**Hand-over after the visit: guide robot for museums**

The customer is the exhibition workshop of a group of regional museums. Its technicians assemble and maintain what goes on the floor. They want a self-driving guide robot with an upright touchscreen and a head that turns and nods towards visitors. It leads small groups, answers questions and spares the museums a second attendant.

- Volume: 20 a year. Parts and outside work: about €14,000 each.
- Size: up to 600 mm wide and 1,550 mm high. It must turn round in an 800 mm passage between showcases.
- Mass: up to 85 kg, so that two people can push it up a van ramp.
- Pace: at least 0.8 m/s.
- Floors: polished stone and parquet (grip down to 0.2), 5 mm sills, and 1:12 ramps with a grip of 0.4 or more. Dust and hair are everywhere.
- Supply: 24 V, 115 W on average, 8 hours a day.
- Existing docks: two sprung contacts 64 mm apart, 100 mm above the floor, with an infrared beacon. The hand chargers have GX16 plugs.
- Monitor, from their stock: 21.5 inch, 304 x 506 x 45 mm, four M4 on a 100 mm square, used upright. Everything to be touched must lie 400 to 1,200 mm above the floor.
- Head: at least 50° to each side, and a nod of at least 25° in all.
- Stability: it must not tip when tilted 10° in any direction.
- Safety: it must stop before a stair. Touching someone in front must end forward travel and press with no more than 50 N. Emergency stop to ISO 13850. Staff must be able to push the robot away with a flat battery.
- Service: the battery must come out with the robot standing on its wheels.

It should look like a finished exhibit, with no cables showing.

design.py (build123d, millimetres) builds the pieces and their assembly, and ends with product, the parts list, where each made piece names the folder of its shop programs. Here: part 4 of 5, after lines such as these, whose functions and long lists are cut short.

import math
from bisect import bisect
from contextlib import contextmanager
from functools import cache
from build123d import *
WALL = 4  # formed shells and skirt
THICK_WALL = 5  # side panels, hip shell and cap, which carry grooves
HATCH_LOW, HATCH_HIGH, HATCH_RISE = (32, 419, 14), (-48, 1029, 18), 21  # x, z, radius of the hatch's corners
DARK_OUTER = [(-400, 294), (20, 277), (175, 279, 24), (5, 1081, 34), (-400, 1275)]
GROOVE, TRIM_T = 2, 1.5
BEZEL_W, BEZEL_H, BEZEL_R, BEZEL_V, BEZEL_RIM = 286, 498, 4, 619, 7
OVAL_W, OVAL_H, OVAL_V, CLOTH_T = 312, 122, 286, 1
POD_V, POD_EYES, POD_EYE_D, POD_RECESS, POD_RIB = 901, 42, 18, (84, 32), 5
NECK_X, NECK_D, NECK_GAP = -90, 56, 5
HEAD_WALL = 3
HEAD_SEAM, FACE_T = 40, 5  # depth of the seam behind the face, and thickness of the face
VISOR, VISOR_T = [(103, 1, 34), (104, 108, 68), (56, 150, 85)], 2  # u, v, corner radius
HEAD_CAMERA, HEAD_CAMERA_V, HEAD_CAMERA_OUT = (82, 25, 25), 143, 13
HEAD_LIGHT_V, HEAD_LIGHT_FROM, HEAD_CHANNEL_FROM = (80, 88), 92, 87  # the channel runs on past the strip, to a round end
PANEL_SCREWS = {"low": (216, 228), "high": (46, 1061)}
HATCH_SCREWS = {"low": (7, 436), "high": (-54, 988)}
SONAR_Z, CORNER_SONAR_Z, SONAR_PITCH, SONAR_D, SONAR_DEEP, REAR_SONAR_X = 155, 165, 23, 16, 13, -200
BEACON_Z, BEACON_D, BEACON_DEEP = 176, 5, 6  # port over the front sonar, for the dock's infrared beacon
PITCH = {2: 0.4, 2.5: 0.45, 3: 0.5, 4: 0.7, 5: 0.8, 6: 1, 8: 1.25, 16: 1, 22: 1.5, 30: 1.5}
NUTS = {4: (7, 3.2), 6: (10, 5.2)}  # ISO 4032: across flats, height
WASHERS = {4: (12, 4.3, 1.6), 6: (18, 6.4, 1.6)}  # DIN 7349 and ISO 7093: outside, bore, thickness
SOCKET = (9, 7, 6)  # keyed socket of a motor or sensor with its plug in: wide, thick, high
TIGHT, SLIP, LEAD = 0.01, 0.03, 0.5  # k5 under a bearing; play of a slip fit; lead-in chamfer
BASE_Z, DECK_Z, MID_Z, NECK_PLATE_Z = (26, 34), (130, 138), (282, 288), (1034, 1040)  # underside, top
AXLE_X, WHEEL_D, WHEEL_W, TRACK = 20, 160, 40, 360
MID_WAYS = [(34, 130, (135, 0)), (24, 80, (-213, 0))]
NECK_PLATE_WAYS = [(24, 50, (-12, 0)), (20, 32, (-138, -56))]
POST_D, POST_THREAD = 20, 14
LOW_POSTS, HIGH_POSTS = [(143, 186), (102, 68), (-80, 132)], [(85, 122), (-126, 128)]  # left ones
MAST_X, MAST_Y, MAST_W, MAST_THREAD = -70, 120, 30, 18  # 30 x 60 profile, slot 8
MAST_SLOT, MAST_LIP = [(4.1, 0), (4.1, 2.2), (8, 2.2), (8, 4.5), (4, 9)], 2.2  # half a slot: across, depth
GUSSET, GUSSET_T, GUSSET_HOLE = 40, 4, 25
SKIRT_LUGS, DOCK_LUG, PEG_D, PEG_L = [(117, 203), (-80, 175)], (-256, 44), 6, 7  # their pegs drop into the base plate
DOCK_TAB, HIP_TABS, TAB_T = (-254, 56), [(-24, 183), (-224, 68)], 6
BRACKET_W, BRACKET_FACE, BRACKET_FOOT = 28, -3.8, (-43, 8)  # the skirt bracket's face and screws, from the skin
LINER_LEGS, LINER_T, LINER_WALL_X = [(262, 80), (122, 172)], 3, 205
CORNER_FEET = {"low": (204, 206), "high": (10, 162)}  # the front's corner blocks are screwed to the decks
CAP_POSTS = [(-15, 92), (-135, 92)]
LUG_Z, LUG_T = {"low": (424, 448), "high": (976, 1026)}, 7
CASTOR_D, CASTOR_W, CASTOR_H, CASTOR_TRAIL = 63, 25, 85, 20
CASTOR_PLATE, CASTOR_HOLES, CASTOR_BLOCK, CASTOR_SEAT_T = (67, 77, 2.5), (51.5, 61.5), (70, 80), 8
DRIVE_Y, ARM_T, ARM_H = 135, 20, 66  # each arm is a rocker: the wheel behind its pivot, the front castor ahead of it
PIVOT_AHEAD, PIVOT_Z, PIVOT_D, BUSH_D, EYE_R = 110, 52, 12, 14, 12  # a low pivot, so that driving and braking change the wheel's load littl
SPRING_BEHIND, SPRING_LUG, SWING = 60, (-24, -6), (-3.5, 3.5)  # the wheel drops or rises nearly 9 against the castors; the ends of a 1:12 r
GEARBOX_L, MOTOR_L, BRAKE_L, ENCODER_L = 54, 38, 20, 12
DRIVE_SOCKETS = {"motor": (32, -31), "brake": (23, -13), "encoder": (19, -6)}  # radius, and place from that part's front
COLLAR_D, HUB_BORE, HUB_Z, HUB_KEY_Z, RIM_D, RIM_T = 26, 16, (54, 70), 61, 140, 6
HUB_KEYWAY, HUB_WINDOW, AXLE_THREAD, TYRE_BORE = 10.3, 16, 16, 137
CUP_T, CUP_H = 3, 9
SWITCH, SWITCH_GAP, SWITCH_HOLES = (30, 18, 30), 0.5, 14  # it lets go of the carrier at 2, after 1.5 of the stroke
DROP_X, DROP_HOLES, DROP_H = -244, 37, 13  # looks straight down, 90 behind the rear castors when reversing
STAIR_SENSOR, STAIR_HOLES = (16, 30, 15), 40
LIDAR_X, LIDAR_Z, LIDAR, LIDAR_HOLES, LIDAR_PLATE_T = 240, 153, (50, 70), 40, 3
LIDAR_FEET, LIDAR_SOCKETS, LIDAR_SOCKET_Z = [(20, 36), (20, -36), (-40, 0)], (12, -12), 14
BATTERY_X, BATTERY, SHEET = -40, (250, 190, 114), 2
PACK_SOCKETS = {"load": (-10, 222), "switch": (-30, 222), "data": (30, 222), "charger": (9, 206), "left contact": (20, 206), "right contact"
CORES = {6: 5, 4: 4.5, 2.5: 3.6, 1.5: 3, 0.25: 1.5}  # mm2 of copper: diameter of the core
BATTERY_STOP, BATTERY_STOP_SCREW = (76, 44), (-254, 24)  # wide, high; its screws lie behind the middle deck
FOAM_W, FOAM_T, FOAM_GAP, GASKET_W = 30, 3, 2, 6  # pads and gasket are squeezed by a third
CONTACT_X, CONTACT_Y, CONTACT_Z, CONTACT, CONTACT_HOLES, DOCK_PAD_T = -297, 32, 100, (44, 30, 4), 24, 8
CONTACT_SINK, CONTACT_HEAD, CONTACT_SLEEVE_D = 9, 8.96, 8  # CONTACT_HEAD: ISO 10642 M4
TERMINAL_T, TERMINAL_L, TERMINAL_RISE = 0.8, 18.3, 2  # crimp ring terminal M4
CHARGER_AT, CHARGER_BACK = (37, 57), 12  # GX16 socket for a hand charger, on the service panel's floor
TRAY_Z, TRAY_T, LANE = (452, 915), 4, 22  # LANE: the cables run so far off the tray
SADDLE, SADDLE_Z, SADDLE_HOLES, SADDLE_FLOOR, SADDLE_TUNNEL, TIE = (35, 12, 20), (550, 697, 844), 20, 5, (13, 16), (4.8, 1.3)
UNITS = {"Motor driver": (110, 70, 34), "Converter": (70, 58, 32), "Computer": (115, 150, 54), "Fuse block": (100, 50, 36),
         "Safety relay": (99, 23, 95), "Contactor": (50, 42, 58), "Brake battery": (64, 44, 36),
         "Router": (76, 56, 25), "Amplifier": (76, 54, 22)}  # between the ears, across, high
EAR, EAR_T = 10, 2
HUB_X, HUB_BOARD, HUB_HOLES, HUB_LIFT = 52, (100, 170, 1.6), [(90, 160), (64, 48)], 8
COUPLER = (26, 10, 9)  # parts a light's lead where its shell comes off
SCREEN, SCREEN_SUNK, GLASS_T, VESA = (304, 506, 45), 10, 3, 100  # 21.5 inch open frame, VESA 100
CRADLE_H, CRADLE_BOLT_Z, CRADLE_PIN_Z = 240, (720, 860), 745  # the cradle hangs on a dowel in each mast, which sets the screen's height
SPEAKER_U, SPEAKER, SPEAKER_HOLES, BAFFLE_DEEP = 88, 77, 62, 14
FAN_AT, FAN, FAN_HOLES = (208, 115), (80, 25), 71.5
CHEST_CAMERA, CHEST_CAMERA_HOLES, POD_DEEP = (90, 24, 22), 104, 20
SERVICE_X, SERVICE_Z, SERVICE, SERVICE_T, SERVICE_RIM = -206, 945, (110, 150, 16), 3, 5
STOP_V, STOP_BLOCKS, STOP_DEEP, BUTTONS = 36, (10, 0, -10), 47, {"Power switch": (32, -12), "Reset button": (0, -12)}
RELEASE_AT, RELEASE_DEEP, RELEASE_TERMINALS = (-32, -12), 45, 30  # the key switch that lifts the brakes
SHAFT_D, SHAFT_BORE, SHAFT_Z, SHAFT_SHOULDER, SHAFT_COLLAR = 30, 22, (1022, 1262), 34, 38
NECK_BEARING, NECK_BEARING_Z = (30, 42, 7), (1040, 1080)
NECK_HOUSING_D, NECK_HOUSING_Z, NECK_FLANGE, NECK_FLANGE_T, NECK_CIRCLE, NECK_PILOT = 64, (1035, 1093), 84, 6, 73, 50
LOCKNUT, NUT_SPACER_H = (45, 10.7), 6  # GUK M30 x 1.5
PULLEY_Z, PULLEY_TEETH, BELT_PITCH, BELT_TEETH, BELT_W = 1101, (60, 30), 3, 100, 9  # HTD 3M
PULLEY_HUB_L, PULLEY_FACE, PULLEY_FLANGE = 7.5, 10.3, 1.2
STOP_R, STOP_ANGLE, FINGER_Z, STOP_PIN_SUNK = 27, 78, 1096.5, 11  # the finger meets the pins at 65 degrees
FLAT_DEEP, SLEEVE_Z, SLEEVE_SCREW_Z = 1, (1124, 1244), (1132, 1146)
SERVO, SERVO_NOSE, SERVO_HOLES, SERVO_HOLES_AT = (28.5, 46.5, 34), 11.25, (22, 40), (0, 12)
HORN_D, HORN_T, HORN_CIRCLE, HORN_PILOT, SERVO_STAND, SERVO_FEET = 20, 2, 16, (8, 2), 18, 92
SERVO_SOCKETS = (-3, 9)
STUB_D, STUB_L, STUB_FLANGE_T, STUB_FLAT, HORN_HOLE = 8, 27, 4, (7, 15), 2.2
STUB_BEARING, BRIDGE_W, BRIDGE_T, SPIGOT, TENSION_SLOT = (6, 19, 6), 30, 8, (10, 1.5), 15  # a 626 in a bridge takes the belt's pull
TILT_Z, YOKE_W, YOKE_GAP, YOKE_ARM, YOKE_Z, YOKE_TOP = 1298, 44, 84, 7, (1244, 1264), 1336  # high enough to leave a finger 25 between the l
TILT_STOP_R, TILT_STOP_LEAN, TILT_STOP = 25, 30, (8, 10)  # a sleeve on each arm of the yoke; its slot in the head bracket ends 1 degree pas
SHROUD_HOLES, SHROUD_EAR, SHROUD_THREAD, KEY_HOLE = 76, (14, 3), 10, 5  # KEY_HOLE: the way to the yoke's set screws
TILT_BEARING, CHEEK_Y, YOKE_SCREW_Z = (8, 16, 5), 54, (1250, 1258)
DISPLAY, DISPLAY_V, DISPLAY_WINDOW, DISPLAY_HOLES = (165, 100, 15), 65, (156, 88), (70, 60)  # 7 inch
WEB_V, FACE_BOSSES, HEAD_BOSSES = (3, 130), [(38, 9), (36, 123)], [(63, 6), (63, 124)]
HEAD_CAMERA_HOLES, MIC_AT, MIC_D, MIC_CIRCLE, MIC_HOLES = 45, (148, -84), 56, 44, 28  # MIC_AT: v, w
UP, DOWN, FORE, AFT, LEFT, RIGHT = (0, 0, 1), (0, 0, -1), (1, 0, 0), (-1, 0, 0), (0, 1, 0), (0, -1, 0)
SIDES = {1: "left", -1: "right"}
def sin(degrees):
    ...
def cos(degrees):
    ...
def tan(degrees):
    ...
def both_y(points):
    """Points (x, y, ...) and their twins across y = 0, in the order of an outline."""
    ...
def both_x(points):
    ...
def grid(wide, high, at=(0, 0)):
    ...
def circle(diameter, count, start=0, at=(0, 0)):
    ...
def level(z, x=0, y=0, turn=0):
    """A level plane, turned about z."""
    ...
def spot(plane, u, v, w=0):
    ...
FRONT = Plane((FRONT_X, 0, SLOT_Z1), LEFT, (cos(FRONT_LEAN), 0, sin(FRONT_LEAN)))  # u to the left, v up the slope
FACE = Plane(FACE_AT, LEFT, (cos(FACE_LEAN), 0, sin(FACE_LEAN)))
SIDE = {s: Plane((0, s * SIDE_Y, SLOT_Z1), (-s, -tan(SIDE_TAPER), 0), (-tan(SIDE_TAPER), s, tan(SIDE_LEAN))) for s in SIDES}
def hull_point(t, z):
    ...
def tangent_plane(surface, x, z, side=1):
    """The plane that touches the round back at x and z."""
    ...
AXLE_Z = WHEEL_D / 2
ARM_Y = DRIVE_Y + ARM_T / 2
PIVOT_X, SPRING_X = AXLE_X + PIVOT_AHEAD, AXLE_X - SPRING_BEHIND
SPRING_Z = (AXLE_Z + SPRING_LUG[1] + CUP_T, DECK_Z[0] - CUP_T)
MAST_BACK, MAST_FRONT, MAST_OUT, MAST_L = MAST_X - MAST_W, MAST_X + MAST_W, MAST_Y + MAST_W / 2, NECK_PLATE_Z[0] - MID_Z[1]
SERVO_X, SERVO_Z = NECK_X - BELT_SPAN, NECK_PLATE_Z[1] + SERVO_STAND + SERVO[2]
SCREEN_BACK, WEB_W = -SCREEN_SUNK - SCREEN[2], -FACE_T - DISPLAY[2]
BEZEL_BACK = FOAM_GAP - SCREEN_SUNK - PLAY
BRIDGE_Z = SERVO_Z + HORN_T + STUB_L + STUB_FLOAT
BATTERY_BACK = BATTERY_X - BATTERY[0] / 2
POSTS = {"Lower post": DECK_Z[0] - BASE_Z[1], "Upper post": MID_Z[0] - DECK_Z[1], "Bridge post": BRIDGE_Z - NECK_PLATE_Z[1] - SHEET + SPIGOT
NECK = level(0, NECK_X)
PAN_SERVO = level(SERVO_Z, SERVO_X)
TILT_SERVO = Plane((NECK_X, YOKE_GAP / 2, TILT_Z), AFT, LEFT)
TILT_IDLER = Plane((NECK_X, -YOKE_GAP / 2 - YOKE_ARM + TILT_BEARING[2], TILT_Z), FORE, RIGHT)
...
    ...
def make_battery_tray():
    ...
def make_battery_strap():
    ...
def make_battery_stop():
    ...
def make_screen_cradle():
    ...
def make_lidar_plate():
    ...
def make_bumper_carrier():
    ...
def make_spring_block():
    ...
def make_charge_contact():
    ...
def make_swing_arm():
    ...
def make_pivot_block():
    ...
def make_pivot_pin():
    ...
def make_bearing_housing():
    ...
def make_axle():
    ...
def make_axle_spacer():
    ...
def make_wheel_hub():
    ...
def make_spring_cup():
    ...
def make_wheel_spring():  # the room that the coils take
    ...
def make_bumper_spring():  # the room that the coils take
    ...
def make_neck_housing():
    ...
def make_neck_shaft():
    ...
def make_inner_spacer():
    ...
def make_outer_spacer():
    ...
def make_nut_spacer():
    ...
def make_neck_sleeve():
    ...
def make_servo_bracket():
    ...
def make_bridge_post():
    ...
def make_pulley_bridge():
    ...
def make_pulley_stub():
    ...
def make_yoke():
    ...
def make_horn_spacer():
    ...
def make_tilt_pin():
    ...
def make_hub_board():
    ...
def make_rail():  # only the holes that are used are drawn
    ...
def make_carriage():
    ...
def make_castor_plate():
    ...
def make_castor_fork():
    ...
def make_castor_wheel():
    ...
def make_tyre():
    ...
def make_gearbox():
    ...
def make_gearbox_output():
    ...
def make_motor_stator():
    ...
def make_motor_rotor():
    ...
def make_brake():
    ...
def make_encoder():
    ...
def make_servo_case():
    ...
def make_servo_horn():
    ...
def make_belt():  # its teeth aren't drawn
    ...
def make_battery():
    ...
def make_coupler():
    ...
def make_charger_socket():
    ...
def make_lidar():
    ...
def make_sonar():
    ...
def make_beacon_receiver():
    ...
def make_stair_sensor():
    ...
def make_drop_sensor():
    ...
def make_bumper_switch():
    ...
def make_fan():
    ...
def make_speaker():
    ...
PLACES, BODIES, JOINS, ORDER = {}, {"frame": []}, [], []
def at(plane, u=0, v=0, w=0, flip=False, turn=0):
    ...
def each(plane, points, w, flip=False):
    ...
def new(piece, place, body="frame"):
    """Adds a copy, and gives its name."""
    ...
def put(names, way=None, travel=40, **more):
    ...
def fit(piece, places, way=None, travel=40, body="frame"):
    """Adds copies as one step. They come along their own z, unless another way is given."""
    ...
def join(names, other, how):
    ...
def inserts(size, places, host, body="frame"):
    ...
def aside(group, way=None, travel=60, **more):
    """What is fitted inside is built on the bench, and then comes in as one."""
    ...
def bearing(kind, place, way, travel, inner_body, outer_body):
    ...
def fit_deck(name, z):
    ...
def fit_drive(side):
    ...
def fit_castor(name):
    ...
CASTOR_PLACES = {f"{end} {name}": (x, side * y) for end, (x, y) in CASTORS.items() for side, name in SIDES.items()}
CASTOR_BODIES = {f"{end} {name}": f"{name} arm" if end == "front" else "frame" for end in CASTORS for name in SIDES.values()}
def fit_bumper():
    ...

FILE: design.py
def fit_base():  # built on trestles
    floor, top = Plane.XY, BASE_Z[1]
    base = fit("Base plate", Pos(0, 0, BASE_Z[0]))
    join(fit("Short dowel", each(floor, PIVOT_DOWELS, BASE_Z[0])) + fit("Long dowel", each(floor, REST_PINS, BASE_Z[0])), base, "press")
    fit_bumper()
    for side in SIDES:
        fit_drive(side)
    for point in both_y(LOW_POSTS):
        fit("Lower post", Pos(*point, top))
        fit("Screw M6x20", at(floor, *point, BASE_Z[0], True))
    fit("Drop sensor", at(DROP))
    fit("Screw M3x8", each(floor, DROP_SCREWS, top + EAR_T))
    fit("Wheel spring", each(floor, both_y([(SPRING_X, ARM_Y)]), SPRING_Z[0]))
    with aside("lower deck", UP, 200):
        fit_deck("Lower deck", DECK_Z[0])
        fit("Spring cup", each(floor, both_y([(SPRING_X, ARM_Y)]), DECK_Z[0], True))
        fit("Screw M5x16", each(floor, both_y([(SPRING_X, ARM_Y)]), DECK_Z[0] - CUP_H, True))
        for point in both_y(HIGH_POSTS):
            fit("Upper post", Pos(*point, DECK_Z[1]))
            fit("Screw M6x20", at(floor, *point, DECK_Z[0], True))
        for point in BUFFERS:
            stud, _ = put([new(piece, Pos(*point, DECK_Z[0])) for piece in ("Buffer stud", "Buffer")], DOWN)
            join(fit("Buffer nut", Pos(*point, DECK_Z[1])), stud, "glue")  # thread locker
        for name in SIDES.values():
            place = CASTOR_PLACES[f"rear {name}"]
            fit("Castor block", Pos(*place, CASTOR_H), DOWN)
            fit_castor(f"rear {name}")
            fit("Screw M6x55", each(floor, grid(*CASTOR_HOLES, place), CASTOR_H - CASTOR_PLATE[2], True), travel=60)
    fit("Screw M6x20", each(floor, both_y(LOW_POSTS), DECK_Z[1]))
    for side, name in SIDES.items():
        with aside(f"{name} skirt bracket", UP):
            inserts(4, [at(REAR_SEATS[side], w=BRACKET_FACE)], fit("Skirt bracket", at(BRACKETS[side])))
    fit("Screw M4x12", each(floor, BRACKET_SCREWS, DECK_Z[1] + TAB_T))
    fit("Lidar spacer", each(floor, LIDAR_SCREWS, DECK_Z[1]))
    with aside("lidar", UP):
        fit("Lidar plate", Pos(LIDAR_X, 0, LIDAR_Z - LIDAR_PLATE_T))
        fit("Lidar", Pos(LIDAR_X, 0, LIDAR_Z))
        fit("Screw M3x8", each(floor, grid(LIDAR_HOLES, LIDAR_HOLES, (LIDAR_X, 0)), LIDAR_Z - LIDAR_PLATE_T, True))
    fit("Screw M4x20", each(floor, LIDAR_SCREWS, LIDAR_Z))
    fit("Battery tray", Pos(BATTERY_X, 0, DECK_Z[1]))
    with aside("lined strap", UP, 150):
        strap = fit("Battery strap", Pos(BATTERY_X, 0, DECK_Z[1] + SHEET))
        join(fit("Strap felt", at(floor, BATTERY_X, 0, DECK_Z[1] + SHEET + BATTERY[2] + FOAM_GAP, True, 90), travel=130), strap, "glue")
    fit("Screw M5x12", each(floor, STRAP_SCREWS, DECK_Z[1] + 2 * SHEET))
    with aside("slot liner", UP, 150):
        inserts(4, [at(skirt_seat(side), w=-WALL + 0.6) for side in SIDES], fit("Slot liner", Location()))
        for plane in STAIRS.values():
            fit("Stair sensor", at(plane))
            fit("Tapping screw", each(plane, STAIR_SCREWS, STAIR_SEAT + EAR_T))
    fit("Screw M4x12", each(floor, both_y(LINER_LEGS), DECK_Z[1] + 4), travel=60)


def fit_units(units, screw):
    for unit in units:
        for k, place in enumerate(UNIT_PLACES[unit]):
            fit(f"Converter {(19, 12, 5)[k]} V" if unit == "Converter" else unit, at(place))
            fit(screw, each(place, ear_holes(unit), EAR_T), travel=15)


def fit_frame():
    floor, top = Plane.XY, MID_Z[1]
    flanks = [Plane((MAST_X + MAST_W / 2, side * MAST_OUT, z), UP, (0, side, 0)) for side in SIDES for z in CRADLE_BOLT_Z]
    fronts = [Plane((MAST_FRONT, side * MAST_Y, top + GUSSET_HOLE), UP, FORE) for side in SIDES]
    with aside("mast frame", UP):
        deck = fit_deck("Middle deck", MID_Z[0])
        join(fit("Lead coupler", at(COUPLERS["hip"])), deck, "glue")
        for side in SIDES:
            mast = fit("Mast", Pos(MAST_X, side * MAST_Y, top))
            join(fit("Long dowel", Plane((MAST_X, side * (MAST_OUT - MAST_W), CRADLE_PIN_Z), UP, (0, side, 0)).location), mast, "press")
        fit("Screw M8x20", each(floor, MAST_SCREWS, MID_Z[0], True))
    fit("Screw M6x16", each(floor, both_y(HIGH_POSTS), top))
    backs = [Plane((MAST_BACK, side * MAST_Y, z), UP, AFT) for side in SIDES for z in {v for _, v in [*TRAY_BOLTS, *HATCH_SCREWS.values()]}]
    nuts = fronts + flanks + backs + list(STRUTS.values())
    for z in sorted({p.origin.Z for p in nuts}):
        fit("Slot nut", [at(p, w=-MAST_LIP) for p in nuts if p.origin.Z == z], UP, NECK_PLATE_Z[1] + 10 - z)
    fit("Gusset", each(floor, both_y([(MAST_FRONT, MAST_Y)]), top))
    fit("Screw M6x10", each(floor, GUSSET_SCREWS, top + GUSSET_T))
    fit("Screw M6x12", [at(p, w=GUSSET_T) for p in fronts], travel=20)
    fit_units(DECK_UNITS, "Screw M3x8")
    fit("Fan", each(floor, both_y([FAN_AT]), top))
    fit("Screw M4x30", each(floor, FAN_SCREWS, top + FAN[1]))
    fit("Hub spacer", each(HUB, HUB_SCREWS, -HUB_LIFT))
    fit("Hub board", at(HUB))
    fit("Screw M3x16", each(HUB, HUB_SCREWS, HUB_BOARD[2]))
    with aside("electronics tray", AFT):
        fit("Electronics tray", at(TRAY))
        fit_units(TRAY_UNITS, "Screw M3x6")
        fit("Cable saddle", each(TRAY, SADDLES, TRAY_T))
        fit("Screw M3x8", each(TRAY, SADDLE_SCREWS, TRAY_T + SADDLE_FLOOR))
    fit("Screw M6x12", each(TRAY, TRAY_BOLTS, TRAY_T))
    with aside("touchscreen", FORE, 100):
        put([new(piece, at(FRONT, 0, BEZEL_V, -SCREEN_SUNK)) for piece in ("Touchscreen", "Touchscreen glass")])
        fit("Screen cradle", at(FRONT), -FRONT.z_dir)
        fit("Screw M4x10", each(FRONT, grid(VESA, VESA, (0, BEZEL_V)), SCREEN_BACK - SHEET, True))
    for place in flanks:
        fit("Screw M6x10", at(place, w=SHEET))
    fit_neck()
    fit("Screw M8x20", each(floor, MAST_SCREWS, NECK_PLATE_Z[1]))


def fit_neck():
    floor, top, upper = Plane.XY, NECK_PLATE_Z[1], NECK_BEARING_Z[1] + NECK_BEARING[2]
    hub_z, small, drive = PULLEY_Z + PULLEY_HUB_L / 2, "pan pulley", level(0, SERVO_X)

    def radial(x, z, way):
        return Plane((x, 0, z), UP, way).location

    with aside("neck", UP):
        deck = fit_deck("Neck plate", NECK_PLATE_Z[0])
        join(fit("Lead coupler", at(COUPLERS["collar"])), deck, "glue")
        housing = fit("Neck housing", at(NECK))
        fit("Screw M4x12", each(floor, NECK_SCREWS, top + NECK_FLANGE_T), travel=60)
        join(fit("Stop pin", each(NECK, STOP_PINS, NECK_HOUSING_Z[1] - STOP_PIN_SUNK)), housing, "press")
        rings = bearing("Neck bearing", at(NECK, w=NECK_BEARING_Z[0]), UP, 70, "neck", "frame")[:1]
        fit("Outer spacer", at(NECK, w=NECK_BEARING_Z[0] + NECK_BEARING[2]), travel=60)
        fit("Inner spacer", at(NECK, w=NECK_BEARING_Z[0] + NECK_BEARING[2]), travel=60, body="neck")
        rings += bearing("Neck bearing", at(NECK, w=NECK_BEARING_Z[1]), UP, 30, "neck", "frame")[:1]
        join(fit("Snap ring", at(NECK, w=upper)), housing, "snap")
        with aside("neck shaft", UP, 90):
            shaft = fit("Neck shaft", at(NECK), body="neck")
            join(fit("Stop pin", radial(NECK_X + SHAFT_BORE / 2 + 1, FINGER_Z, FORE), body="neck"), shaft, "press")
        join(rings, shaft, "press")
        fit("Nut spacer", at(NECK, w=NECK_BEARING_Z[0] - NUT_SPACER_H), DOWN, body="neck")
        fit("Locknut", at(NECK, w=NECK_BEARING_Z[0] - NUT_SPACER_H - LOCKNUT[1]), DOWN, body="neck")
        pulley = fit("Neck pulley", at(NECK, w=PULLEY_Z, turn=180), travel=170, body="neck")
        join(fit("Set screw M4x8", radial(NECK_X - SHAFT_D / 2 + FLAT_DEEP - 8, hub_z, AFT), travel=12, body="neck"), pulley, "glue")  # thread locker
        with aside("pan servo", AFT):
            put([new("Servo case", at(PAN_SERVO)), new("Servo horn", at(PAN_SERVO), small)])
            fit("Servo bracket", Pos(SERVO_X, 0, top), DOWN)
            fit("Screw M2.5x6", each(PAN_SERVO, SERVO_SCREWS, -SERVO[2] - SHEET, True))
            fit("Pulley stub", at(PAN_SERVO, w=HORN_T), body=small)
            fit("Screw M2x8", each(PAN_SERVO, HORN_SCREWS, HORN_T + STUB_FLANGE_T), body=small)
            pulley = fit("Servo pulley", Pos(SERVO_X, 0, PULLEY_Z), body=small)
            join(fit("Set screw M4x8", radial(SERVO_X + STUB_D / 2 - FLAT_DEEP + 8, hub_z, FORE), travel=12, body=small), pulley, "glue")
            fit("Bridge post", each(drive, BRIDGE_POSTS, top + SHEET - SPIGOT[1]))
        fit("Washer M6", each(drive, BRIDGE_POSTS, NECK_PLATE_Z[0], True))
        fit("Screw M6x20", each(drive, BRIDGE_POSTS, NECK_PLATE_Z[0] - WASHERS[6][2], True))
        # The belt is endless: it is laid over both pulleys with the servo slid in, and then tensioned
        put([new("Belt", at(NECK, w=PULLEY_Z + PULLEY_HUB_L + PULLEY_FLANGE + PULLEY_FACE / 2, turn=180))], in_place="wound")
        with aside("pulley bridge", UP):  # the bearing is pressed in on the bench, so no force goes through the servo
            bridge = fit("Pulley bridge", at(drive, w=BRIDGE_Z))
            join(bearing("Stub bearing", at(drive, w=BRIDGE_Z), DOWN, 20, small, "frame")[1], bridge, "press")
        fit("Screw M6x20", each(drive, BRIDGE_POSTS, BRIDGE_Z + BRIDGE_T))
        fit("Neck sleeve", at(NECK), travel=150, body="neck")
        fit("Set screw M4x12", [radial(NECK_X - SHAFT_D / 2 + FLAT_DEEP - 12, z, AFT) for z in SLEEVE_SCREW_Z], travel=16, body="neck")


def fit_sonar(name, shell, body="frame"):
    join(fit("Sonar", at(SONARS[name], w=-SONAR_DEEP), -SONARS[name].z_dir, 20, body), shell, "glue")


def fit_receiver(name, shell, body="frame"):
    join(fit("Beacon receiver", at(BEACONS[name], w=-BEACON_DEEP), -BEACONS[name].z_dir, 20, body), shell, "glue")


def fit_skirts():
    for side, name in SIDES.items():
        with aside(f"{name} skirt", path=[[0, side * 0.5, PEG_L + 1], [0, side * 150, 0]]):
            fit_sonar(f"rear {name}", fit(f"Skirt {name}", Location()))
        for seat in (skirt_seat(side), REAR_SEATS[side]):
            fit("Shell screw", at(seat))


def fit_battery():
    """The pack slides in from behind while the robot stands on its wheels. Hatch, hip shell, dock panel and stop come off to change it."""
    floor, deck, nut = Plane.XY, DECK_Z[1], -DOCK_PAD_T - WASHERS[4][2]
    fit("Battery", Pos(BATTERY_X, 0, deck + SHEET), AFT, 420)
    with aside("battery stop", AFT, 160):
        stop = fit("Battery stop", Pos(0, 0, deck))
        join(fit("Foam pad", at(Plane.YZ, 0, deck + BATTERY_STOP[1] - FOAM_W / 2, BATTERY_BACK - FOAM_GAP)), stop, "glue")
    fit("Screw M5x10", each(floor, both_y([BATTERY_STOP_SCREW]), deck + SHEET))
    with aside("dock panel", path=[[0, 0, PEG_L + 1], [-100, 0, 0]]):
        panel = fit("Dock panel", Location())
        fit("Contact sleeve", each(DOCK, CONTACT_SCREWS, -DOCK_PAD_T))  # contact, sleeve, washer and nut are clamped metal on metal
        fit("Charge contact", each(DOCK, pair(2 * CONTACT_Y), 0))
        fit("Contact screw", each(DOCK, CONTACT_SCREWS, CONTACT[2] - (CONTACT_SINK - CONTACT_HEAD) / 2))
        fit("Washer M4", each(DOCK, CONTACT_SCREWS, -DOCK_PAD_T, True), travel=15)
        fit("Contact nut", each(DOCK, CONTACT_SCREWS, nut, True), travel=15)
        fit("Ring terminal", [at(DOCK, *p, nut - NUTS[4][1], True, 90) for p in CONTACT_STUDS], travel=15)
        fit("Contact nut", [at(DOCK, *p, nut - NUTS[4][1] - TERMINAL_T * (p in CONTACT_STUDS), True) for p in CONTACT_SCREWS], travel=15)
        fit_sonar("rear", panel)
        for name in SIDES.values():
            fit_receiver(f"rear {name}", panel)
    fit("Screw M4x12", each(floor, both_y([DOCK_TAB]), deck + TAB_T))


def fit_shells():  # nylon is bonded to ABS with a toughened methacrylate
    floor, here, inward, washer = Plane.XY, Location(), -FRONT.z_dir, WASHERS[4][2]
    with aside("hip shell", AFT, 300):
        shell = fit("Hip shell", here)
        (x0, z0), (x1, z1) = DARK_OUTER[:2]
        join([fit("Hip trim", here, Vector(x0 - x1, 0, z0 - z1).normalized(), 100), fit("Hip light", here, AFT, 100)], shell, "glue")
    fit("Screw M4x12", each(floor, both_y(HIP_TABS), MID_Z[1] + TAB_T))
    with aside("front", FORE, 120):
        shell = fit("Front shell", at(FRONT))
        bezel = fit("Bezel", at(FRONT, 0, BEZEL_V), inward)
        join(bezel, shell, "glue")
        join(fit("Screen gasket", at(FRONT, 0, BEZEL_V, BEZEL_BACK, True)), bezel, "glue")
        baffle = fit("Speaker baffle", at(FRONT, 0, OVAL_V), inward)
        join(baffle, shell, "glue")
        join(fit("Speaker cloth", at(FRONT, 0, OVAL_V, -CLOTH_T)), baffle, "glue")
        for centre in pair(2 * SPEAKER_U, (0, OVAL_V)):
            fit("Speaker", at(FRONT, *centre, -BAFFLE_DEEP, True))
            fit("Tapping screw", each(FRONT, grid(SPEAKER_HOLES, SPEAKER_HOLES, centre), -BAFFLE_DEEP - 2, True))
        pod = fit("Camera pod", at(FRONT), inward)
        join(pod, shell, "glue")
        inserts(3, each(FRONT, pair(CHEST_CAMERA_HOLES, (0, POD_V)), -POD_DEEP, True), pod)
        fit("Chest camera", at(FRONT, 0, POD_V, -POD_DEEP), inward)
        fit("Screw M3x8", each(FRONT, pair(CHEST_CAMERA_HOLES, (0, POD_V)), -POD_DEEP - 3, True))
        for side, name in SIDES.items():
            for which, point in PANEL_SCREWS.items():
                with aside(f"{which} {name} corner", inward):
                    corner = fit(f"{which.title()} corner {name}", here)
                    inserts(4, [at(side_seat(point, side), w=-THICK_WALL)], corner)
                    if which == "low":
                        inserts(4, [Pos(CORNER_FEET[which][0], side * CORNER_FEET[which][1], MID_Z[0])], corner)
                join(corner, shell, "glue")
            join(fit("Seam batten", at(batten_plane(side)), inward), shell, "glue")
    for x, y in both_y([CORNER_FEET["low"]]):
        for piece, lift in (("Washer M4", 0), ("Screw M4x16", washer)):
            put([new(piece, Pos(x, y, MID_Z[1] + lift))], path=[[0, 0, 20], [0, y / 2, 0]])
    for piece, lift in (("Washer M4", 0), ("Screw M4x16", washer)):
        fit(piece, each(floor, both_y([CORNER_FEET["high"]]), NECK_PLATE_Z[1] + TAB_T + lift), travel=100)
    with aside("shoulder cap", UP, 240):
        cap = fit("Shoulder cap", here)
        inserts(4, each(floor, both_y(CAP_POSTS), NECK_PLATE_Z[1], True), cap)
        join([fit(piece, here, (-cos(HATCH_RISE), 0, sin(HATCH_RISE)), 100) for piece in ("Collar trim", "Collar light")], cap, "glue")
    fit("Screw M4x12", each(floor, both_y(CAP_POSTS), NECK_PLATE_Z[0], True))
    for side, name in SIDES.items():
        with aside(f"{name} side", (0, side, 0), 100):
            panel = fit(f"Side panel {name}", at(SIDE[side]))
            trim = at(SIDE[side], w=-GROOVE) if side < 0 else at(SIDE[side], w=TRIM_T - GROOVE, flip=True, turn=180)
            bar = fit("Light bar", at(guide_plane(side), w=-THICK_WALL), -SIDE[side].z_dir)
            join([fit("Side trim", trim, SIDE[side].z_dir), bar], panel, "glue")
            join(fit("Light guide", at(guide_plane(side), w=-THICK_WALL)), bar, "glue")
            for which, point in HATCH_SCREWS.items():
                lug = fit(f"{which.title()} lug {name}", here, -SIDE[side].z_dir)
                join(lug, panel, "glue")
                inserts(4, [at(side_seat(point, side), w=-WALL)], lug)
            join(fit(f"Side frame {name}", here, -SIDE[side].z_dir), panel, "glue")
        fit("Shell screw", [at(side_seat(point, side)) for point in PANEL_SCREWS.values()])
        for piece, w in (("Washer M6", LUG_T), ("Screw M6x16", LUG_T + WASHERS[6][2])):
            fit(piece, each(TRAY, [(-side * MAST_Y, z) for _, z in HATCH_SCREWS.values()], w))
            fit(piece, at(STRUTS[side], w=w))

def build_head():
    front_in = -FACE.z_dir
    yoke = fit("Yoke", at(NECK), body="neck")
    fit("Neck shroud", at(NECK), DOWN, body="neck")
    fit("Screw M4x10", each(NECK, SHROUD_SCREWS, YOKE_Z[0] - SHROUD_EAR[1], True), body="neck")
    inner, outer = bearing("Tilt bearing", at(TILT_IDLER), RIGHT, 20, "head", "neck")
    join(outer, yoke, "press")
    join(inner, fit("Tilt pin", at(TILT_IDLER), body="head"), "press")
    put([new("Servo case", at(TILT_SERVO), "neck"), new("Servo horn", at(TILT_SERVO), "head")], path=[[0, -6, 0], [0, 0, 60]])
    fit("Screw M2.5x10", each(TILT_SERVO, SERVO_SCREWS, YOKE_ARM), body="neck")
    fit("Horn spacer", at(TILT_SERVO, w=HORN_T), body="head")
    with aside("face", FACE.z_dir, 100):
        shell = fit("Head front", at(FACE), body="head")
        inserts(3, each(FACE, both_x(FACE_BOSSES), WEB_W, True) + each(FACE, both_x(HEAD_BOSSES), -HEAD_SEAM - 2, True), shell, "head")
        join(fit("Visor", at(FACE, w=-VISOR_T), body="head"), shell, "glue")
        put([new(piece, at(FACE, 0, HEAD_CAMERA_V, HEAD_CAMERA_OUT), "head") for piece in ("Head camera", "Head camera window")], FACE.z_dir)
        fit("Screw M3x8", each(FACE, pair(HEAD_CAMERA_HOLES, (0, HEAD_CAMERA_V)), HEAD_CAMERA_OUT - HEAD_CAMERA[2] - HEAD_WALL, True), body="head")
        with aside("face display", front_in):
            bracket = fit("Head bracket", at(FACE), body="head")
            join(fit("Lead coupler", at(COUPLERS["head"]), body="head"), bracket, "glue")
            fit("Face display", at(FACE, 0, DISPLAY_V, -FACE_T), body="head")
            fit("Screw M3x8", each(FACE, grid(*DISPLAY_HOLES, (0, DISPLAY_V)), WEB_W - SHEET, True), body="head")
        fit("Screw M3x8", each(FACE, both_x(FACE_BOSSES), WEB_W - SHEET, True), body="head")
    fit("Screw M2x16", each(TILT_SERVO, HORN_SCREWS, CHEEK_Y + SHEET - YOKE_GAP / 2), travel=20, body="head")
    fit("Screw M4x10", at(TILT_IDLER, w=CHEEK_Y + SHEET + TILT_IDLER.origin.Y), travel=20, body="head")
    for stop in TILT_STOPS:
        fit("Tilt stop", at(stop), travel=20, body="neck")
        fit("Screw M4x16", at(stop, w=TILT_STOP[1]), travel=20, body="neck")
    with aside("back of the head", front_in, 120):
        shell = fit("Head back", at(FACE), body="head")
        join(fit("Head light", at(FACE), front_in, 80, "head"), shell, "glue")
        fit("Microphone array", FACE.location * at(MIC), travel=10, body="head")
        fit("Tapping screw", [FACE.location * place for place in each(MIC, pair(MIC_HOLES), 1.6)], travel=15, body="head")
    fit("Screw M3x8", each(FACE, both_x(HEAD_BOSSES), -HEAD_SEAM - 5, True), travel=130, body="head")


def fit_head():
    with aside("whole head", UP):
        build_head()
    seats = [Plane((NECK_X - SHAFT_D / 2 + FLAT_DEEP - 8, 0, z), UP, AFT).location for z in YOKE_SCREW_Z]
    join(fit("Set screw M4x8", seats, travel=150, body="neck"), "Yoke-1", "glue")  # thread locker


def fit_hatch():
    for k, place in enumerate(each(TRAY, SADDLES, TRAY_T)):
        join(put([new("Cable tie", place)], in_place="tied"), f"Cable saddle-{k + 1}", "tie")
    with aside("hatch", AFT, 300):
        hatch = fit("Rear hatch", Location())
        join(fit("Service panel", Location(), AFT), hatch, "glue")
        fit("Stop button", at(SERVICE_FLOOR, 0, STOP_V))
        fit("Stop button nut", at(SERVICE_FLOOR, 0, STOP_V, -SERVICE_T, True))
        fit("Stop button contacts", at(SERVICE_FLOOR, 0, STOP_V), FORE)
        fit("Brake release switch", at(SERVICE_FLOOR, *RELEASE_AT))
        fit("Brake release nut", at(SERVICE_FLOOR, *RELEASE_AT, -SERVICE_T, True))
        fit("Brake release contacts", at(SERVICE_FLOOR, *RELEASE_AT), FORE)
        for piece, place in BUTTONS.items():
            fit(piece, at(SERVICE_FLOOR, *place))
            fit("Button nut", at(SERVICE_FLOOR, *place, -SERVICE_T, True))
        fit("Charger socket", at(CHARGER, w=-SERVICE_T), FORE)
        fit("Button nut", at(CHARGER))
    for side in SIDES:
        fit("Shell screw", [at(side_seat(point, side)) for point in HATCH_SCREWS.values()])


def copies(piece, shape):
    return [place * shape for place in PLACES[piece]]


# ================================================================ Cables

def port(plane, u=0, v=0, w=0, way=UP, body="frame"):
    """A socket: its body, its place, and the way in which the cable leaves it."""
    return body, spot(plane, u, v, w), spot(plane, *way) - plane.origin


def keyed(plane, u=0, v=0, w=0, way=UP, body="frame"):
    """The back of the plug in a keyed socket."""
    return port(plane, *(Vector(u, v, w) + Vector(way) * SOCKET[2]), way, body)


def coupler(name, way):
    return port(COUPLERS[name], way * COUPLER[0] / 2, 0, COUPLER[2] / 2, (way, 0, 0), "head" if name == "head" else "frame")


def pack(name):
    return keyed(Plane.XY, BATTERY_BACK, *PACK_SOCKETS[name], AFT)


def socket(unit, slot, copy=0):
    return port(UNIT_PLACES[unit][copy], 10 * slot, 0, UNITS[unit][2] + 6)


def computer(copy, side, slot):
    return port(UNIT_PLACES["Computer"][copy], 16 * slot, side * (UNITS["Computer"][1] / 2 + 3), 22, (0, side, 0))


def plug(name):
    return port(HUB, *HUB_PLUGS[name], HUB_BOARD[2])


def off(end, length):
    """The corner straight out from a socket."""
    return (*(end[1] + end[2] * length), end[0])


def above(end, z):
    return off(end, z - end[1].Z)


def behind(end, x):
    return off(end, end[1].X - x)


def beside(end, y):
    return off(end, abs(y - end[1].Y))


def lead(diameter, colour, start, corners, end):
    """A cable between two sockets, round corners (x, y, z) or (x, y, z, body), bent to four diameters."""
    points = [start[1], *(Vector(*c[:3]) for c in corners), end[1]]
    through = [(start[0], start[1], start[2])]
    for corner, before, here, after in zip(corners, points, points[1:], points[2:]):
        into, onward, body = (here - before).normalized(), (after - here).normalized(), corner[3] if len(corner) > 3 else "frame"
        room = min((here - before).length * (0.9 if before is points[0] else 0.48), (after - here).length * (0.9 if after is points[-1] else 0.48))
        reach = min(max(4 * diameter * tan(into.get_angle(onward) / 2), 8), room)
        through += [(body, here - into * reach, into), (body, here + onward * reach, onward)]
    through.append((end[0], end[1], -end[2]))
    return {"d": diameter, "finish": f"{colour} rubber", "through": [[body, list(point), list(way)] for body, point, way in through]}


def twin(start, corners, end, section=0.25):
    """A red and a black core, which stay side by side round every corner."""
    points = [start[1], *(Vector(*c[:3]) for c in corners), end[1]]
    ways = [(b - a).normalized() for a, b in zip(points, points[1:])]
    first = last = ways[0].cross(ways[1]).normalized() * (CORES[section] / 2)
    mitres = []
    for into, onward in zip(ways, ways[1:]):
        mitres.append(last - into * (last.dot(onward) / (1 + into.dot(onward))))
        last = mitres[-1] - onward * mitres[-1].dot(onward)
    for colour, side in (("red", 1), ("black", -1)):
        shifted = [(*(Vector(*c[:3]) + mitre * side), *c[3:]) for c, mitre in zip(corners, mitres)]
        yield lead(CORES[section], colour, (start[0], start[1] + first * side, start[2]), shifted, (end[0], end[1] + last * side, end[2]))


def arch(diameter, colour, start, z, end):
    return lead(diameter, colour, start, [above(start, z), above(end, z)], end)


def riser(diameter, colour, start, low, way, z, end, *high):
    """From below, up through a deck's cable way at (x, y), and down into a socket."""
    foot = low[-1][2] if low else start[1].Z
    return lead(diameter, colour, start, [*low, (*way, foot), (*way, z), *((*p, z) for p in high), above(end, z)], end)


def power_cables():
    def heavy(section, start, z, end):
        return twin(start, [above(start, z), above(end, z)], end, section)

    rear_x, load, fuses = MID_WAYS[1][2][0], pack("load"), socket("Fuse block", -1)
    yield from twin(load, [behind(load, rear_x), (rear_x, load[1].Y, 375), above(fuses, 375)], fuses, 6)
    yield from heavy(4, socket("Fuse block", -4), 385, socket("Contactor", -2))
    yield arch(3, "red", socket("Fuse block", -2), 410, socket("Safety relay", -4))
    yield arch(3, "yellow", socket("Safety relay", 1), 410, socket("Contactor", 0))
    yield arch(5, "yellow", socket("Safety relay", 2), 424, plug("stop"))
    yield arch(3, "red", socket("Fuse block", 2), 360, socket("Brake battery", -2))
    inlet, charger = port(CHARGER, w=-SERVICE_T - CHARGER_BACK, way=DOWN), pack("charger")  # hangs free behind the middle deck
    yield from twin(inlet, [off(inlet, 22), (-201, -64, 940), (-201, -64, 480), (-252, charger[1].Y, 400), behind(charger, -252)], charger, 1.5)
    for k, (side, name) in enumerate(SIDES.items()):
        yield from heavy(2.5, socket("Contactor", 1 + k), 400 - 12 * k, socket("Motor driver", -4 * side, k))
        yield arch(3, "red", socket("Safety relay", 3 + k), 440, socket("Motor driver", -side, k))  # brake supply
        yield arch(3, "yellow", socket("Safety relay", k - 3), 447, socket("Motor driver", side, k))  # quick stop and safe torque off
        contact = port(DOCK, CONTACT_STUDS[1 - k][0], TERMINAL_L, -DOCK_PAD_T - WASHERS[4][2] - NUTS[4][1] - TERMINAL_RISE, LEFT)
        charge = pack(f"{name} contact")
        yield lead(CORES[2.5], "red" if side > 0 else "black", contact, [above(contact, charge[1].Z)], charge)


def base_cables():
    front_x, rear_x = MID_WAYS[0][2][0], MID_WAYS[1][2][0]

    def back_of(planes, deep):
        return {name: keyed(plane, w=-deep - 5, way=DOWN, body="frame" if "rear" in name else "bumper") for name, plane in planes.items()}

    def from_behind(start, low, way, z, y, name):
        return riser(2.5, "grey", start, low, way, z, plug(name), (-195, y), (-25, y))

    sonar, beacon, drop = back_of(SONARS, SONAR_DEEP), back_of(BEACONS, BEACON_DEEP), keyed(DROP, w=DROP_H)
    yield riser(2.5, "grey", sonar["front"], [off(sonar["front"], 14), (280, 58, 160), (180, 58, 160)], (front_x + 9, 6), 335, plug("front sonar"))
    yield riser(2.5, "grey", beacon["front"], [off(beacon["front"], 20), (282, -58, 174), (180, -58, 174)], (front_x + 9, -9), 343, plug("front beacon"))
    yield riser(2.5, "grey", drop, [above(drop, 70), (-215, 0, 70), (-190, 0, BASE_Z[1] + 2)], (front_x - 12, 0), 347, plug("rear drop"))
    yield from_behind(sonar["rear"], [off(sonar["rear"], 30)], (rear_x - 6, 0), 345, 62, "rear sonar")
    yield from_behind(pack("data"), [], (rear_x + 6, pack("data")[1].Y), 349, 66, "battery")
    for k, (side, name) in enumerate(SIDES.items()):
        driver, front_of = [socket("Motor driver", side * slot, k) for slot in (4, 2, 0, -2)], -GEARBOX_L
        for (radius, w), length, diameter, colour, z, end in zip(DRIVE_SOCKETS.values(), (MOTOR_L, BRAKE_L, ENCODER_L), (6, 3, 3), ("orange", "black", "green"), (365, 373, 379), driver):
            start = keyed(MOTORS[side], 0, radius, front_of + w, LEFT, f"{name} arm")
            yield riser(diameter, colour, start, [], (front_x - 7, start[1].Y), z, end)
            front_of -= length
        yield arch(3, "violet", plug(f"{name} driver"), 352, driver[3])
        switch, stair = keyed(SWITCHES[side], SWITCH[0] / 2, 0, SWITCH[2] - 6, FORE), keyed(STAIRS[side], -STAIR_SENSOR[0], way=AFT)
        yield riser(2.5, "grey", switch, [off(switch, 13), (*off(switch, 13)[:2], 100)], (front_x + 8, side * 33), 331, plug(f"{name} bumper"))
        yield riser(2.5, "grey", sonar[name], [off(sonar[name], 40)], (front_x + 9, side * 20), 339, plug(f"{name} sonar"))
        yield riser(4, "grey", stair, [off(stair, 40)], (front_x + 8, side * 46), 335, plug(f"{name} stair"))  # four cores
        rear, eye = sonar[f"rear {name}"], beacon[f"rear {name}"]  # the sonar's lead passes over the battery's way out
        yield from_behind(rear, [off(rear, 14), (*off(rear, 14)[:2], 266)], (rear_x - 6, side * 20), 353 + 4 * k, 70, f"rear {name} sonar")
        yield from_behind(eye, [off(eye, 14)], (rear_x - 6, side * 29), 361 + 4 * k, 74, f"rear {name} beacon")
        yield arch(2.5, "black", port(Plane.XY, FAN_AT[0] - 37, side * (FAN_AT[1] - 24), MID_Z[1] + FAN[1]), 335, plug(f"{name} fan"))


def mast_cables():
    lane, top, lidar_z = MAST_BACK - TRAY_T - LANE, TRAY_Z[1] + 20, LIDAR_Z + LIDAR_SOCKET_Z  # power climbs the right mast, signals the left

    def feed(diameter, colour, start, z, x, end):
        return lead(diameter, colour, start, [above(start, z), (x, end[1].Y, z + 20), behind(end, x)], end)

    def climb(diameter, start, x, y, *rest):
        return lead(diameter, "red", start, [behind(start, x), (x, y, start[1].Z + 12), (lane, y, 562), *rest[:-1]], rest[-1])

    for k, slot in enumerate((-3, 1, 4)):
        yield feed(5, "red", socket("Fuse block", slot), 420, -168, socket("Converter", -3, k))
    yield feed(5, "red", plug("supply"), 426, -176, socket("Converter", -2, 1))
    for k in (0, 1):
        supply, link, router = computer(k, -1, -2), computer(k, 1, -3), socket("Router", -2 + k)
        yield climb(4, socket("Converter", 2 + k, 0), -166 + 6 * k, -102 - 4 * k, beside(supply, -102 - 4 * k), supply)
        yield lead(4, "blue", link, [beside(link, 98), (-150, 98, link[1].Z + 30), (-156, 98, 840 - 10 * k), behind(router, -156)], router)
    screen = [port(FRONT, u, BEZEL_V, SCREEN_BACK, DOWN) for u in (-14, 14)]
    yield climb(4, socket("Converter", 3, 1), -174, -110, (lane, -110, top - 40), (lane, -92, top), (-20, -92, top), off(screen[0], 50), screen[0])
    amplifier, router = socket("Amplifier", 3), socket("Router", 3)
    yield climb(3, socket("Converter", 2, 1), -180, -114, (lane, -114, 800), (-150, -114, 850), behind(amplifier, -150), amplifier)
    five = socket("Converter", 3, 2)
    yield lead(3, "red", five, [behind(five, -168), behind(router, -168)], router)
    video, sound, line_in = computer(1, 1, -2), computer(1, -1, 3), socket("Amplifier", 2)
    yield lead(4, "black", video, [beside(video, 124), (lane, 124, top - 40), (lane, 94, top), (-20, 94, top), off(screen[1], 50)], screen[1])
    yield lead(3, "black", sound, [beside(sound, -96), (-156, -96, 845), behind(line_in, -156)], line_in)
    usb, camera = computer(0, 1, 3), keyed(FRONT, 0, POD_V, -POD_DEEP - CHEST_CAMERA[2], DOWN)
    yield lead(3.5, "black", usb, [beside(usb, 118), (lane, 118, top - 40), (lane, 86, top), (-12, 0, top + 20), (-12, 0, 1066), off(camera, 16)], camera)
    host = computer(0, 1, -2)
    yield lead(3.5, "black", plug("host"), [above(plug("host"), 400), (lane, 96, 400), (lane, 110, 450), beside(host, 110)], host)
    for y, colour, corners, end in ((LIDAR_SOCKETS[0], "blue", [(lane, 90, 408), (lane, 130, 460), (lane, 130, 800), (-152, 130, 850)], socket("Router", -3)),
                                    (LIDAR_SOCKETS[1], "red", [(-184, 10, 436)], socket("Converter", -1, 1))):
        start, way = keyed(Plane.XY, LIDAR_X - LIDAR[0] / 2, y, lidar_z, AFT), (MID_WAYS[0][2][0] + 1, y / 3)
        yield lead(4, colour, start, [off(start, 30), (*way, lidar_z), (*way, corners[0][2]), *corners, behind(end, corners[-1][0])], end)
    for k, side in enumerate(SIDES):
        start, speaker = socket("Amplifier", -3 + k), port(FRONT, side * SPEAKER_U, OVAL_V, -BAFFLE_DEEP - 32, DOWN)
        yield from twin(start, [off(start, 18), (-150, start[1].Y, top - 6), (-92, side * 98, top - 6), (-92, side * 98, 470), (60, side * 98, 420), off(speaker, 50)], speaker)
    stops = [port(SERVICE_FLOOR, u, STOP_V, -STOP_DEEP, DOWN) for u in STOP_BLOCKS]
    channels = zip(stops, [*(port(UNIT_PLACES["Safety relay"][0], 0, v, UNITS["Safety relay"][2] + 6) for v in (3.5, -3.5)), socket("Brake battery", 2)])
    power, reset = (port(SERVICE_FLOOR, *p, -30, DOWN) for p in BUTTONS.values())
    third = port(SERVICE_FLOOR, STOP_BLOCKS[2], STOP_V - 14, -STOP_DEEP, DOWN)
    keyed_in, release = (port(SERVICE_FLOOR, *p, -RELEASE_DEEP, DOWN) for p in circle(RELEASE_TERMINALS, 2, 90, RELEASE_AT))
    yield lead(3, "yellow", third, [off(third, 14), off(keyed_in, 16)], keyed_in)
    switch, drivers = pack("switch"), [socket("Motor driver", -5 * side, k) for k, side in enumerate(SIDES)]
    for k, (start, end) in enumerate(((power, switch), *channels, (reset, socket("Safety relay", -1)), (release, drivers[1]))):
        x, y, turn = -174 - 4 * k, -118 - 3 * k, off(start, 18)
        slack = [(turn[0], turn[1], 880), (x, turn[1], 850), (x, turn[1], 720), (x, -80, 720), (x, -80, top), (lane, y, top)]  # lets the hatch stand beside the robot
        low = [(-207, switch[1].Y, 380), behind(switch, -207)] if end is switch else [(-115, -60, 416), *[(-20, -70, 416)] * (start is release), above(end, 416)]
        yield lead(3, "yellow", start, [turn, *slack, (lane, y, 416), *low], end)
    yield arch(3, "yellow", socket("Motor driver", 3, 1), 432, drivers[0])


def light_cables():
    for side, name in SIDES.items():
        start, bar = plug(f"{name} light"), keyed(guide_plane(side), 20 - GUIDE_L / 2, 0, -THICK_WALL - 3, DOWN)
        yield from twin(start, [above(start, 470), off(bar, 30)], bar)
    low, high = (port(tangent_plane(hull_point, *p, -1), w=-GROOVE, way=DOWN) for p in LIGHT_PORTS.values())
    start, near, far = plug("hip light"), coupler("hip", -1), coupler("hip", 1)
    yield from twin(start, [above(start, 330), (*off(near, 16)[:2], 330), off(near, 16)], near)
    yield from twin(far, [off(far, 16), off(low, 30)], low)
    start, near, far, (x, _) = plug("collar light"), coupler("collar", -1), coupler("collar", 1), NECK_PLATE_WAYS[0][2]
    yield from twin(start, [above(start, 452), (-62, -102, 476), (-62, -102, 990), off(near, 18)], near)
    yield from twin(far, [beside(far, -14), (x, -14, 1058), (-50, -95, 1058), off(high, 24)], high)


def head_cables():
    lane, loop, crown, way = MAST_BACK - TRAY_T - LANE, TRAY_Z[1] + 35, YOKE_Z[1] + 10, NECK_PLATE_WAYS[1][2]
    bore = circle(10, 5, 0, (NECK_X, -1))

    def neck(k):
        """Up the neck's bore, with a free length below it that takes the twist."""
        return [(*bore[k], loop + 5 * k), (*bore[k], crown, "neck")]

    bus_in, bus_out = (keyed(PAN_SERVO, SERVO[0] / 2, v, -SERVO[2] / 2, FORE) for v in SERVO_SOCKETS)
    servos, tilt = plug("servos"), keyed(TILT_SERVO, SERVO[0] / 2, SERVO_SOCKETS[1], -SERVO[2] / 2, FORE, "neck")
    (x, y), z = way, bus_in[1].Z
    yield lead(3, "brown", servos, [above(servos, 440), (-70, 99, 460), (-70, 99, 980), (x - 2, y + 5, 1010), (x - 2, y + 5, z), off(bus_in, 14)], bus_in)
    yield lead(3, "brown", bus_out, [off(bus_out, 21), (x + 4, y - 4, z), (x + 4, y - 4, loop + 20), *neck(4), (NECK_X - 36, 14, crown + 8, "neck"), off(tilt, 16)], tilt)
    microphones = Plane(FACE.location * MIC.location)
    ends = [(keyed(FACE, 0, DISPLAY_V, WEB_W, DOWN, "head"), 12), (keyed(FACE, 0, HEAD_CAMERA_V, HEAD_CAMERA_OUT - HEAD_CAMERA[2], DOWN, "head"), 26), (port(microphones, w=5, body="head"), 25)]
    for k, (end, length) in enumerate(ends):
        start, y = computer(1, 1, 3 - k), 103 + 5 * k
        yield lead(3, "black", start, [beside(start, y), (lane, y, loop + 5 * k), (lane, 60, loop + 5 * k), *neck(k), (bore[k][0], -4, TILT_Z + 2, "head"), off(end, length)], end)
    start, near, far = plug("head light"), coupler("head", -1), coupler("head", 1)
    strip = port(FACE, 30, sum(HEAD_LIGHT_V) / 2, -166, UP, "head")
    yield from twin(start, [above(start, 458), (-76, -102, 484), (-76, -102, loop + 15), *neck(3), (bore[3][0], -6, TILT_Z, "head"), off(near, 18)], near)
    yield from twin(far, [off(far, 14), (*spot(FACE, 27, 116, -90), "head"), off(strip, 40)], strip)


def cables():
    return [*power_cables(), *base_cables(), *mast_cables(), *light_cables(), *head_cables()]


# ================================================================ The product

WHITE, BLACK, CYAN = "#f1f0ec paint", "black plastic", "#a8f4f0 plastic"
GEARMOTOR = "brushless planetary gear motor 24 V 100 W, 25:1, 120 rpm, 6 N m, with spring brake, Hall sensors and 1024-line encoder"
BUS_SERVO = "bus servo 12 V, 212:1, 12-bit absolute encoder, 0.6 N m rated, 3 N m stall"
CASTOR = "swivel castor 63 x 25 polyurethane, plate 77 x 67 for M6, offset 20, 60 kg"
RUBBER_STOP = "rubber foot with stud 20 x 10, M6 x 15, 17 kg"
SLIDE = "wide miniature profile rail and long ball carriage MGW15H, 140 long, 8.9 kN"
MONITOR = "open-frame touch monitor 21.5 inch, 12 V 24 W, VESA 100"
BROW_CAMERA = "stereo depth camera, USB 5 V 2 W"
STOP_BUTTON = "mushroom emergency stop switch for a 22.3 hole, three normally closed contacts, 24 V 3 A"
KEY_SWITCH = "key switch for a 22.3 hole, spring return, key withdrawn at rest, one normally open contact, 24 V 3 A"


def thread(size, start, way, depth, male=False):
    return {"male": male, "d": size, "pitch": PITCH[size], "from": list(start), "to": list(Vector(start) + Vector(way) * depth)}


def tapped(size, points, z, depth):
    return [thread(size, (*p, z), UP, depth) for p in points]


def made(material, finish, *names, **more):
    threads = {name: [thread(*tap) for tap in TAPS.get(name, []) + BLIND_TAPS.get(name, [])] for name in TAPS | BLIND_TAPS}
    threads |= {name: [thread(6, (0, 0, 0), UP, POST_THREAD), thread(6, (0, 0, length), DOWN, POST_THREAD)] for name, length in POSTS.items()}
    threads |= {"Axle": [thread(6, (0, 0, HUB_Z[1] - LEAD), DOWN, AXLE_THREAD)], "Tilt pin": [thread(4, (0, 0, 0), UP, CHEEK_Y + TILT_IDLER.origin.Y)],
                "Neck shaft": [thread(SHAFT_D, (0, 0, SHAFT_Z[0]), UP, 14, male=True)]}
    return {name: {"folder": name.lower().replace(" ", "_"), "material": material, "finish": finish} | ({"threads": threads[name]} if name in threads else {}) | more for name in names}


def bought(name, material, finish, grams, **more):
    return {"bought": name, "material": material, "finish": finish, "grams": grams} | more


def hinge(name, on, moves, centre, axis, **more):
    return {"name": name, "type": "hinge", "on": on, "moves": moves, "at": list(centre), "axis": list(axis)} | more


def running_gear():
    joints = []
    for side, name in SIDES.items():
        joints += [hinge(f"{name} swing", "frame", f"{name} arm", (PIVOT_X, side * ARM_Y, PIVOT_Z), LEFT, range=SWING),
                   *(hinge(f"{name} {part}", f"{name} arm", f"{name} {part}", (AXLE_X, side * y, AXLE_Z), LEFT) for part, y in (("wheel", TRACK / 2), ("rotor", DRIVE_Y - GEARBOX_L)))]
    for name, (x, y) in CASTOR_PLACES.items():
        joints += [hinge(f"{name} swivel", CASTOR_BODIES[name], f"{name} fork", (x, y, CASTOR_H - 10), UP),
                   hinge(f"{name} castor", f"{name} fork", f"{name} castor", (x - CASTOR_TRAIL, y, CASTOR_D / 2), LEFT)]
    return joints


if __name__ == "__main__":
    for stage in (fit_base, fit_frame, fit_skirts, fit_battery, fit_shells, fit_head, fit_hatch):
        stage()

    assembly = Compound(children=[
        *copies("Front shell", make_front_shell()),  # Front shell
        *copies("Rear hatch", make_rear_hatch()),  # Rear hatch
        *copies("Side panel left", make_side_panel_left()),  # Side panel left
        *copies("Side panel right", make_side_panel_right()),  # Side panel right
        *copies("Hip shell", make_hip_shell()),  # Hip shell
        *copies("Shoulder cap", make_shoulder_cap()),  # Shoulder cap
        *copies("Skirt left", make_skirt_left()),  # Skirt left
        *copies("Skirt right", make_skirt_right()),  # Skirt right
        *copies("Bumper", make_bumper()),  # Bumper
        *copies("Dock panel", make_dock_panel()),  # Dock panel
        *copies("Service panel", make_service_panel()),  # Service panel
        *copies("Camera pod", make_camera_pod()),  # Camera pod
        *copies("Head front", make_head_front()),  # Head front
        *copies("Head back", make_head_back()),  # Head back
        *copies("Neck shroud", make_neck_shroud()),  # Neck shroud
        *copies("Bezel", make_bezel()),  # Bezel
        *copies("Slot liner", make_slot_liner()),  # Slot liner
        *copies("Speaker baffle", make_speaker_baffle()),  # Speaker baffle
        *copies("Hip trim", make_hip_trim()),  # Hip trim
        *copies("Collar trim", make_collar_trim()),  # Collar trim
        *copies("Low corner left", make_low_corner_left()),  # Low corner left
        *copies("Low corner right", make_low_corner_right()),  # Low corner right
        *copies("High corner left", make_high_corner_left()),  # High corner left
        *copies("High corner right", make_high_corner_right()),  # High corner right
        *copies("Low lug left", make_low_lug_left()),  # Low lug left
        *copies("Low lug right", make_low_lug_right()),  # Low lug right
        *copies("High lug left", make_high_lug_left()),  # High lug left
        *copies("High lug right", make_high_lug_right()),  # High lug right
        *copies("Side frame left", make_side_frame_left()),  # Side frame left
        *copies("Side frame right", make_side_frame_right()),  # Side frame right
        *copies("Seam batten", make_seam_batten()),  # Seam batten
        *copies("Cable saddle", make_cable_saddle()),  # Cable saddle
        *copies("Side trim", make_side_trim()),  # Side trim
        *copies("Visor", make_visor()),  # Visor
        *copies("Light guide", make_light_guide()),  # Light guide
        *copies("Speaker cloth", make_speaker_cloth()),  # Speaker cloth
        *copies("Base plate", make_base_plate()),  # Base plate
        *copies("Lower deck", make_lower_deck()),  # Lower deck
        *copies("Middle deck", make_middle_deck()),  # Middle deck
        *copies("Neck plate", make_neck_plate()),  # Neck plate
        *copies("Electronics tray", make_electronics_tray()),  # Electronics tray
        *copies("Lidar plate", make_lidar_plate()),  # Lidar plate
        *copies("Lower post", make_lower_post()),  # Lower post
        *copies("Upper post", make_upper_post()),  # Upper post
        *copies("Castor block", make_castor_block()),  # Castor block
        *copies("Castor seat", make_castor_seat()),  # Castor seat
        *copies("Swing arm", make_swing_arm()),  # Swing arm
        *copies("Pivot block", make_pivot_block()),  # Pivot block
        *copies("Bearing housing", make_bearing_housing()),  # Bearing housing
        *copies("Wheel hub", make_wheel_hub()),  # Wheel hub
        *copies("Neck housing", make_neck_housing()),  # Neck housing
        *copies("Neck shaft", make_neck_shaft()),  # Neck shaft
        *copies("Inner spacer", make_inner_spacer()),  # Inner spacer
        *copies("Outer spacer", make_outer_spacer()),  # Outer spacer
        *copies("Nut spacer", make_nut_spacer()),  # Nut spacer
        *copies("Yoke", make_yoke()),  # Yoke
        *copies("Horn spacer", make_horn_spacer()),  # Horn spacer
        *copies("Mast", make_mast()),  # Mast
        *copies("Head bracket", make_head_bracket()),  # Head bracket
        *copies("Battery tray", make_battery_tray()),  # Battery tray
        *copies("Battery strap", make_battery_strap()),  # Battery strap
        *copies("Screen cradle", make_screen_cradle()),  # Screen cradle
        *copies("Servo bracket", make_servo_bracket()),  # Servo bracket
        *copies("Axle", make_axle()),  # Axle
        *copies("Axle spacer", make_axle_spacer()),  # Axle spacer
        *copies("Pivot pin", make_pivot_pin()),  # Pivot pin
        *copies("Pulley stub", make_pulley_stub()),  # Pulley stub
        *copies("Tilt pin", make_tilt_pin()),  # Tilt pin
        *copies("Neck sleeve", make_neck_sleeve()),  # Neck sleeve
        *copies("Spring cup", make_spring_cup()),  # Spring cup
        *copies("Spring block", make_spring_block()),  # Spring block
        *copies("Bumper carrier", make_bumper_carrier()),  # Bumper carrier
        *copies("Skirt bracket", make_skirt_bracket()),  # Skirt bracket
        *copies("Battery stop", make_battery_stop()),  # Battery stop
        *copies("Bridge post", make_bridge_post()),  # Bridge post
        *copies("Pulley bridge", make_pulley_bridge()),  # Pulley bridge
        *copies("Charge contact", make_charge_contact()),  # Charge contact

        *copies("Wheel spring", make_wheel_spring()),  # Wheel spring
        *copies("Bumper spring", make_bumper_spring()),  # Bumper spring
        *copies("Hub board", make_hub_board()),  # Hub board
        *copies("Tyre", make_tyre()),  # Tyre
        *copies("Gearbox", make_gearbox()),  # Gearbox
        *copies("Gearbox output", make_gearbox_output()),  # Gearbox output
        *copies("Motor stator", make_motor_stator()),  # Motor stator
        *copies("Motor rotor", make_motor_rotor()),  # Motor rotor
        *copies("Brake", make_brake()),  # Brake
        *copies("Encoder", make_encoder()),  # Encoder
        *copies("Castor plate", make_castor_plate()),  # Castor plate
        *copies("Castor fork", make_castor_fork()),  # Castor fork
        *copies("Castor wheel", make_castor_wheel()),  # Castor wheel
        *copies("Servo case", make_servo_case()),  # Servo case
        *copies("Servo horn", make_servo_horn()),  # Servo horn
        *copies("Belt", make_belt()),  # Belt
        *copies("Battery", make_battery()),  # Battery
        *copies("Lidar", make_lidar()),  # Lidar
        *copies("Sonar", make_sonar()),  # Sonar
        *copies("Drop sensor", make_drop_sensor()),  # Drop sensor
        *copies("Stair sensor", make_stair_sensor()),  # Stair sensor
        *copies("Beacon receiver", make_beacon_receiver()),  # Beacon receiver
        *copies("Charger socket", make_charger_socket()),  # Charger socket
        *copies("Lead coupler", make_coupler()),  # Lead coupler
        *copies("Bumper rail", make_rail()),  # Bumper rail
        *copies("Bumper carriage", make_carriage()),  # Bumper carriage
        *copies("Bumper switch", make_bumper_switch()),  # Bumper switch
        *copies("Fan", make_fan()),  # Fan
        *copies("Speaker", make_speaker()),  # Speaker
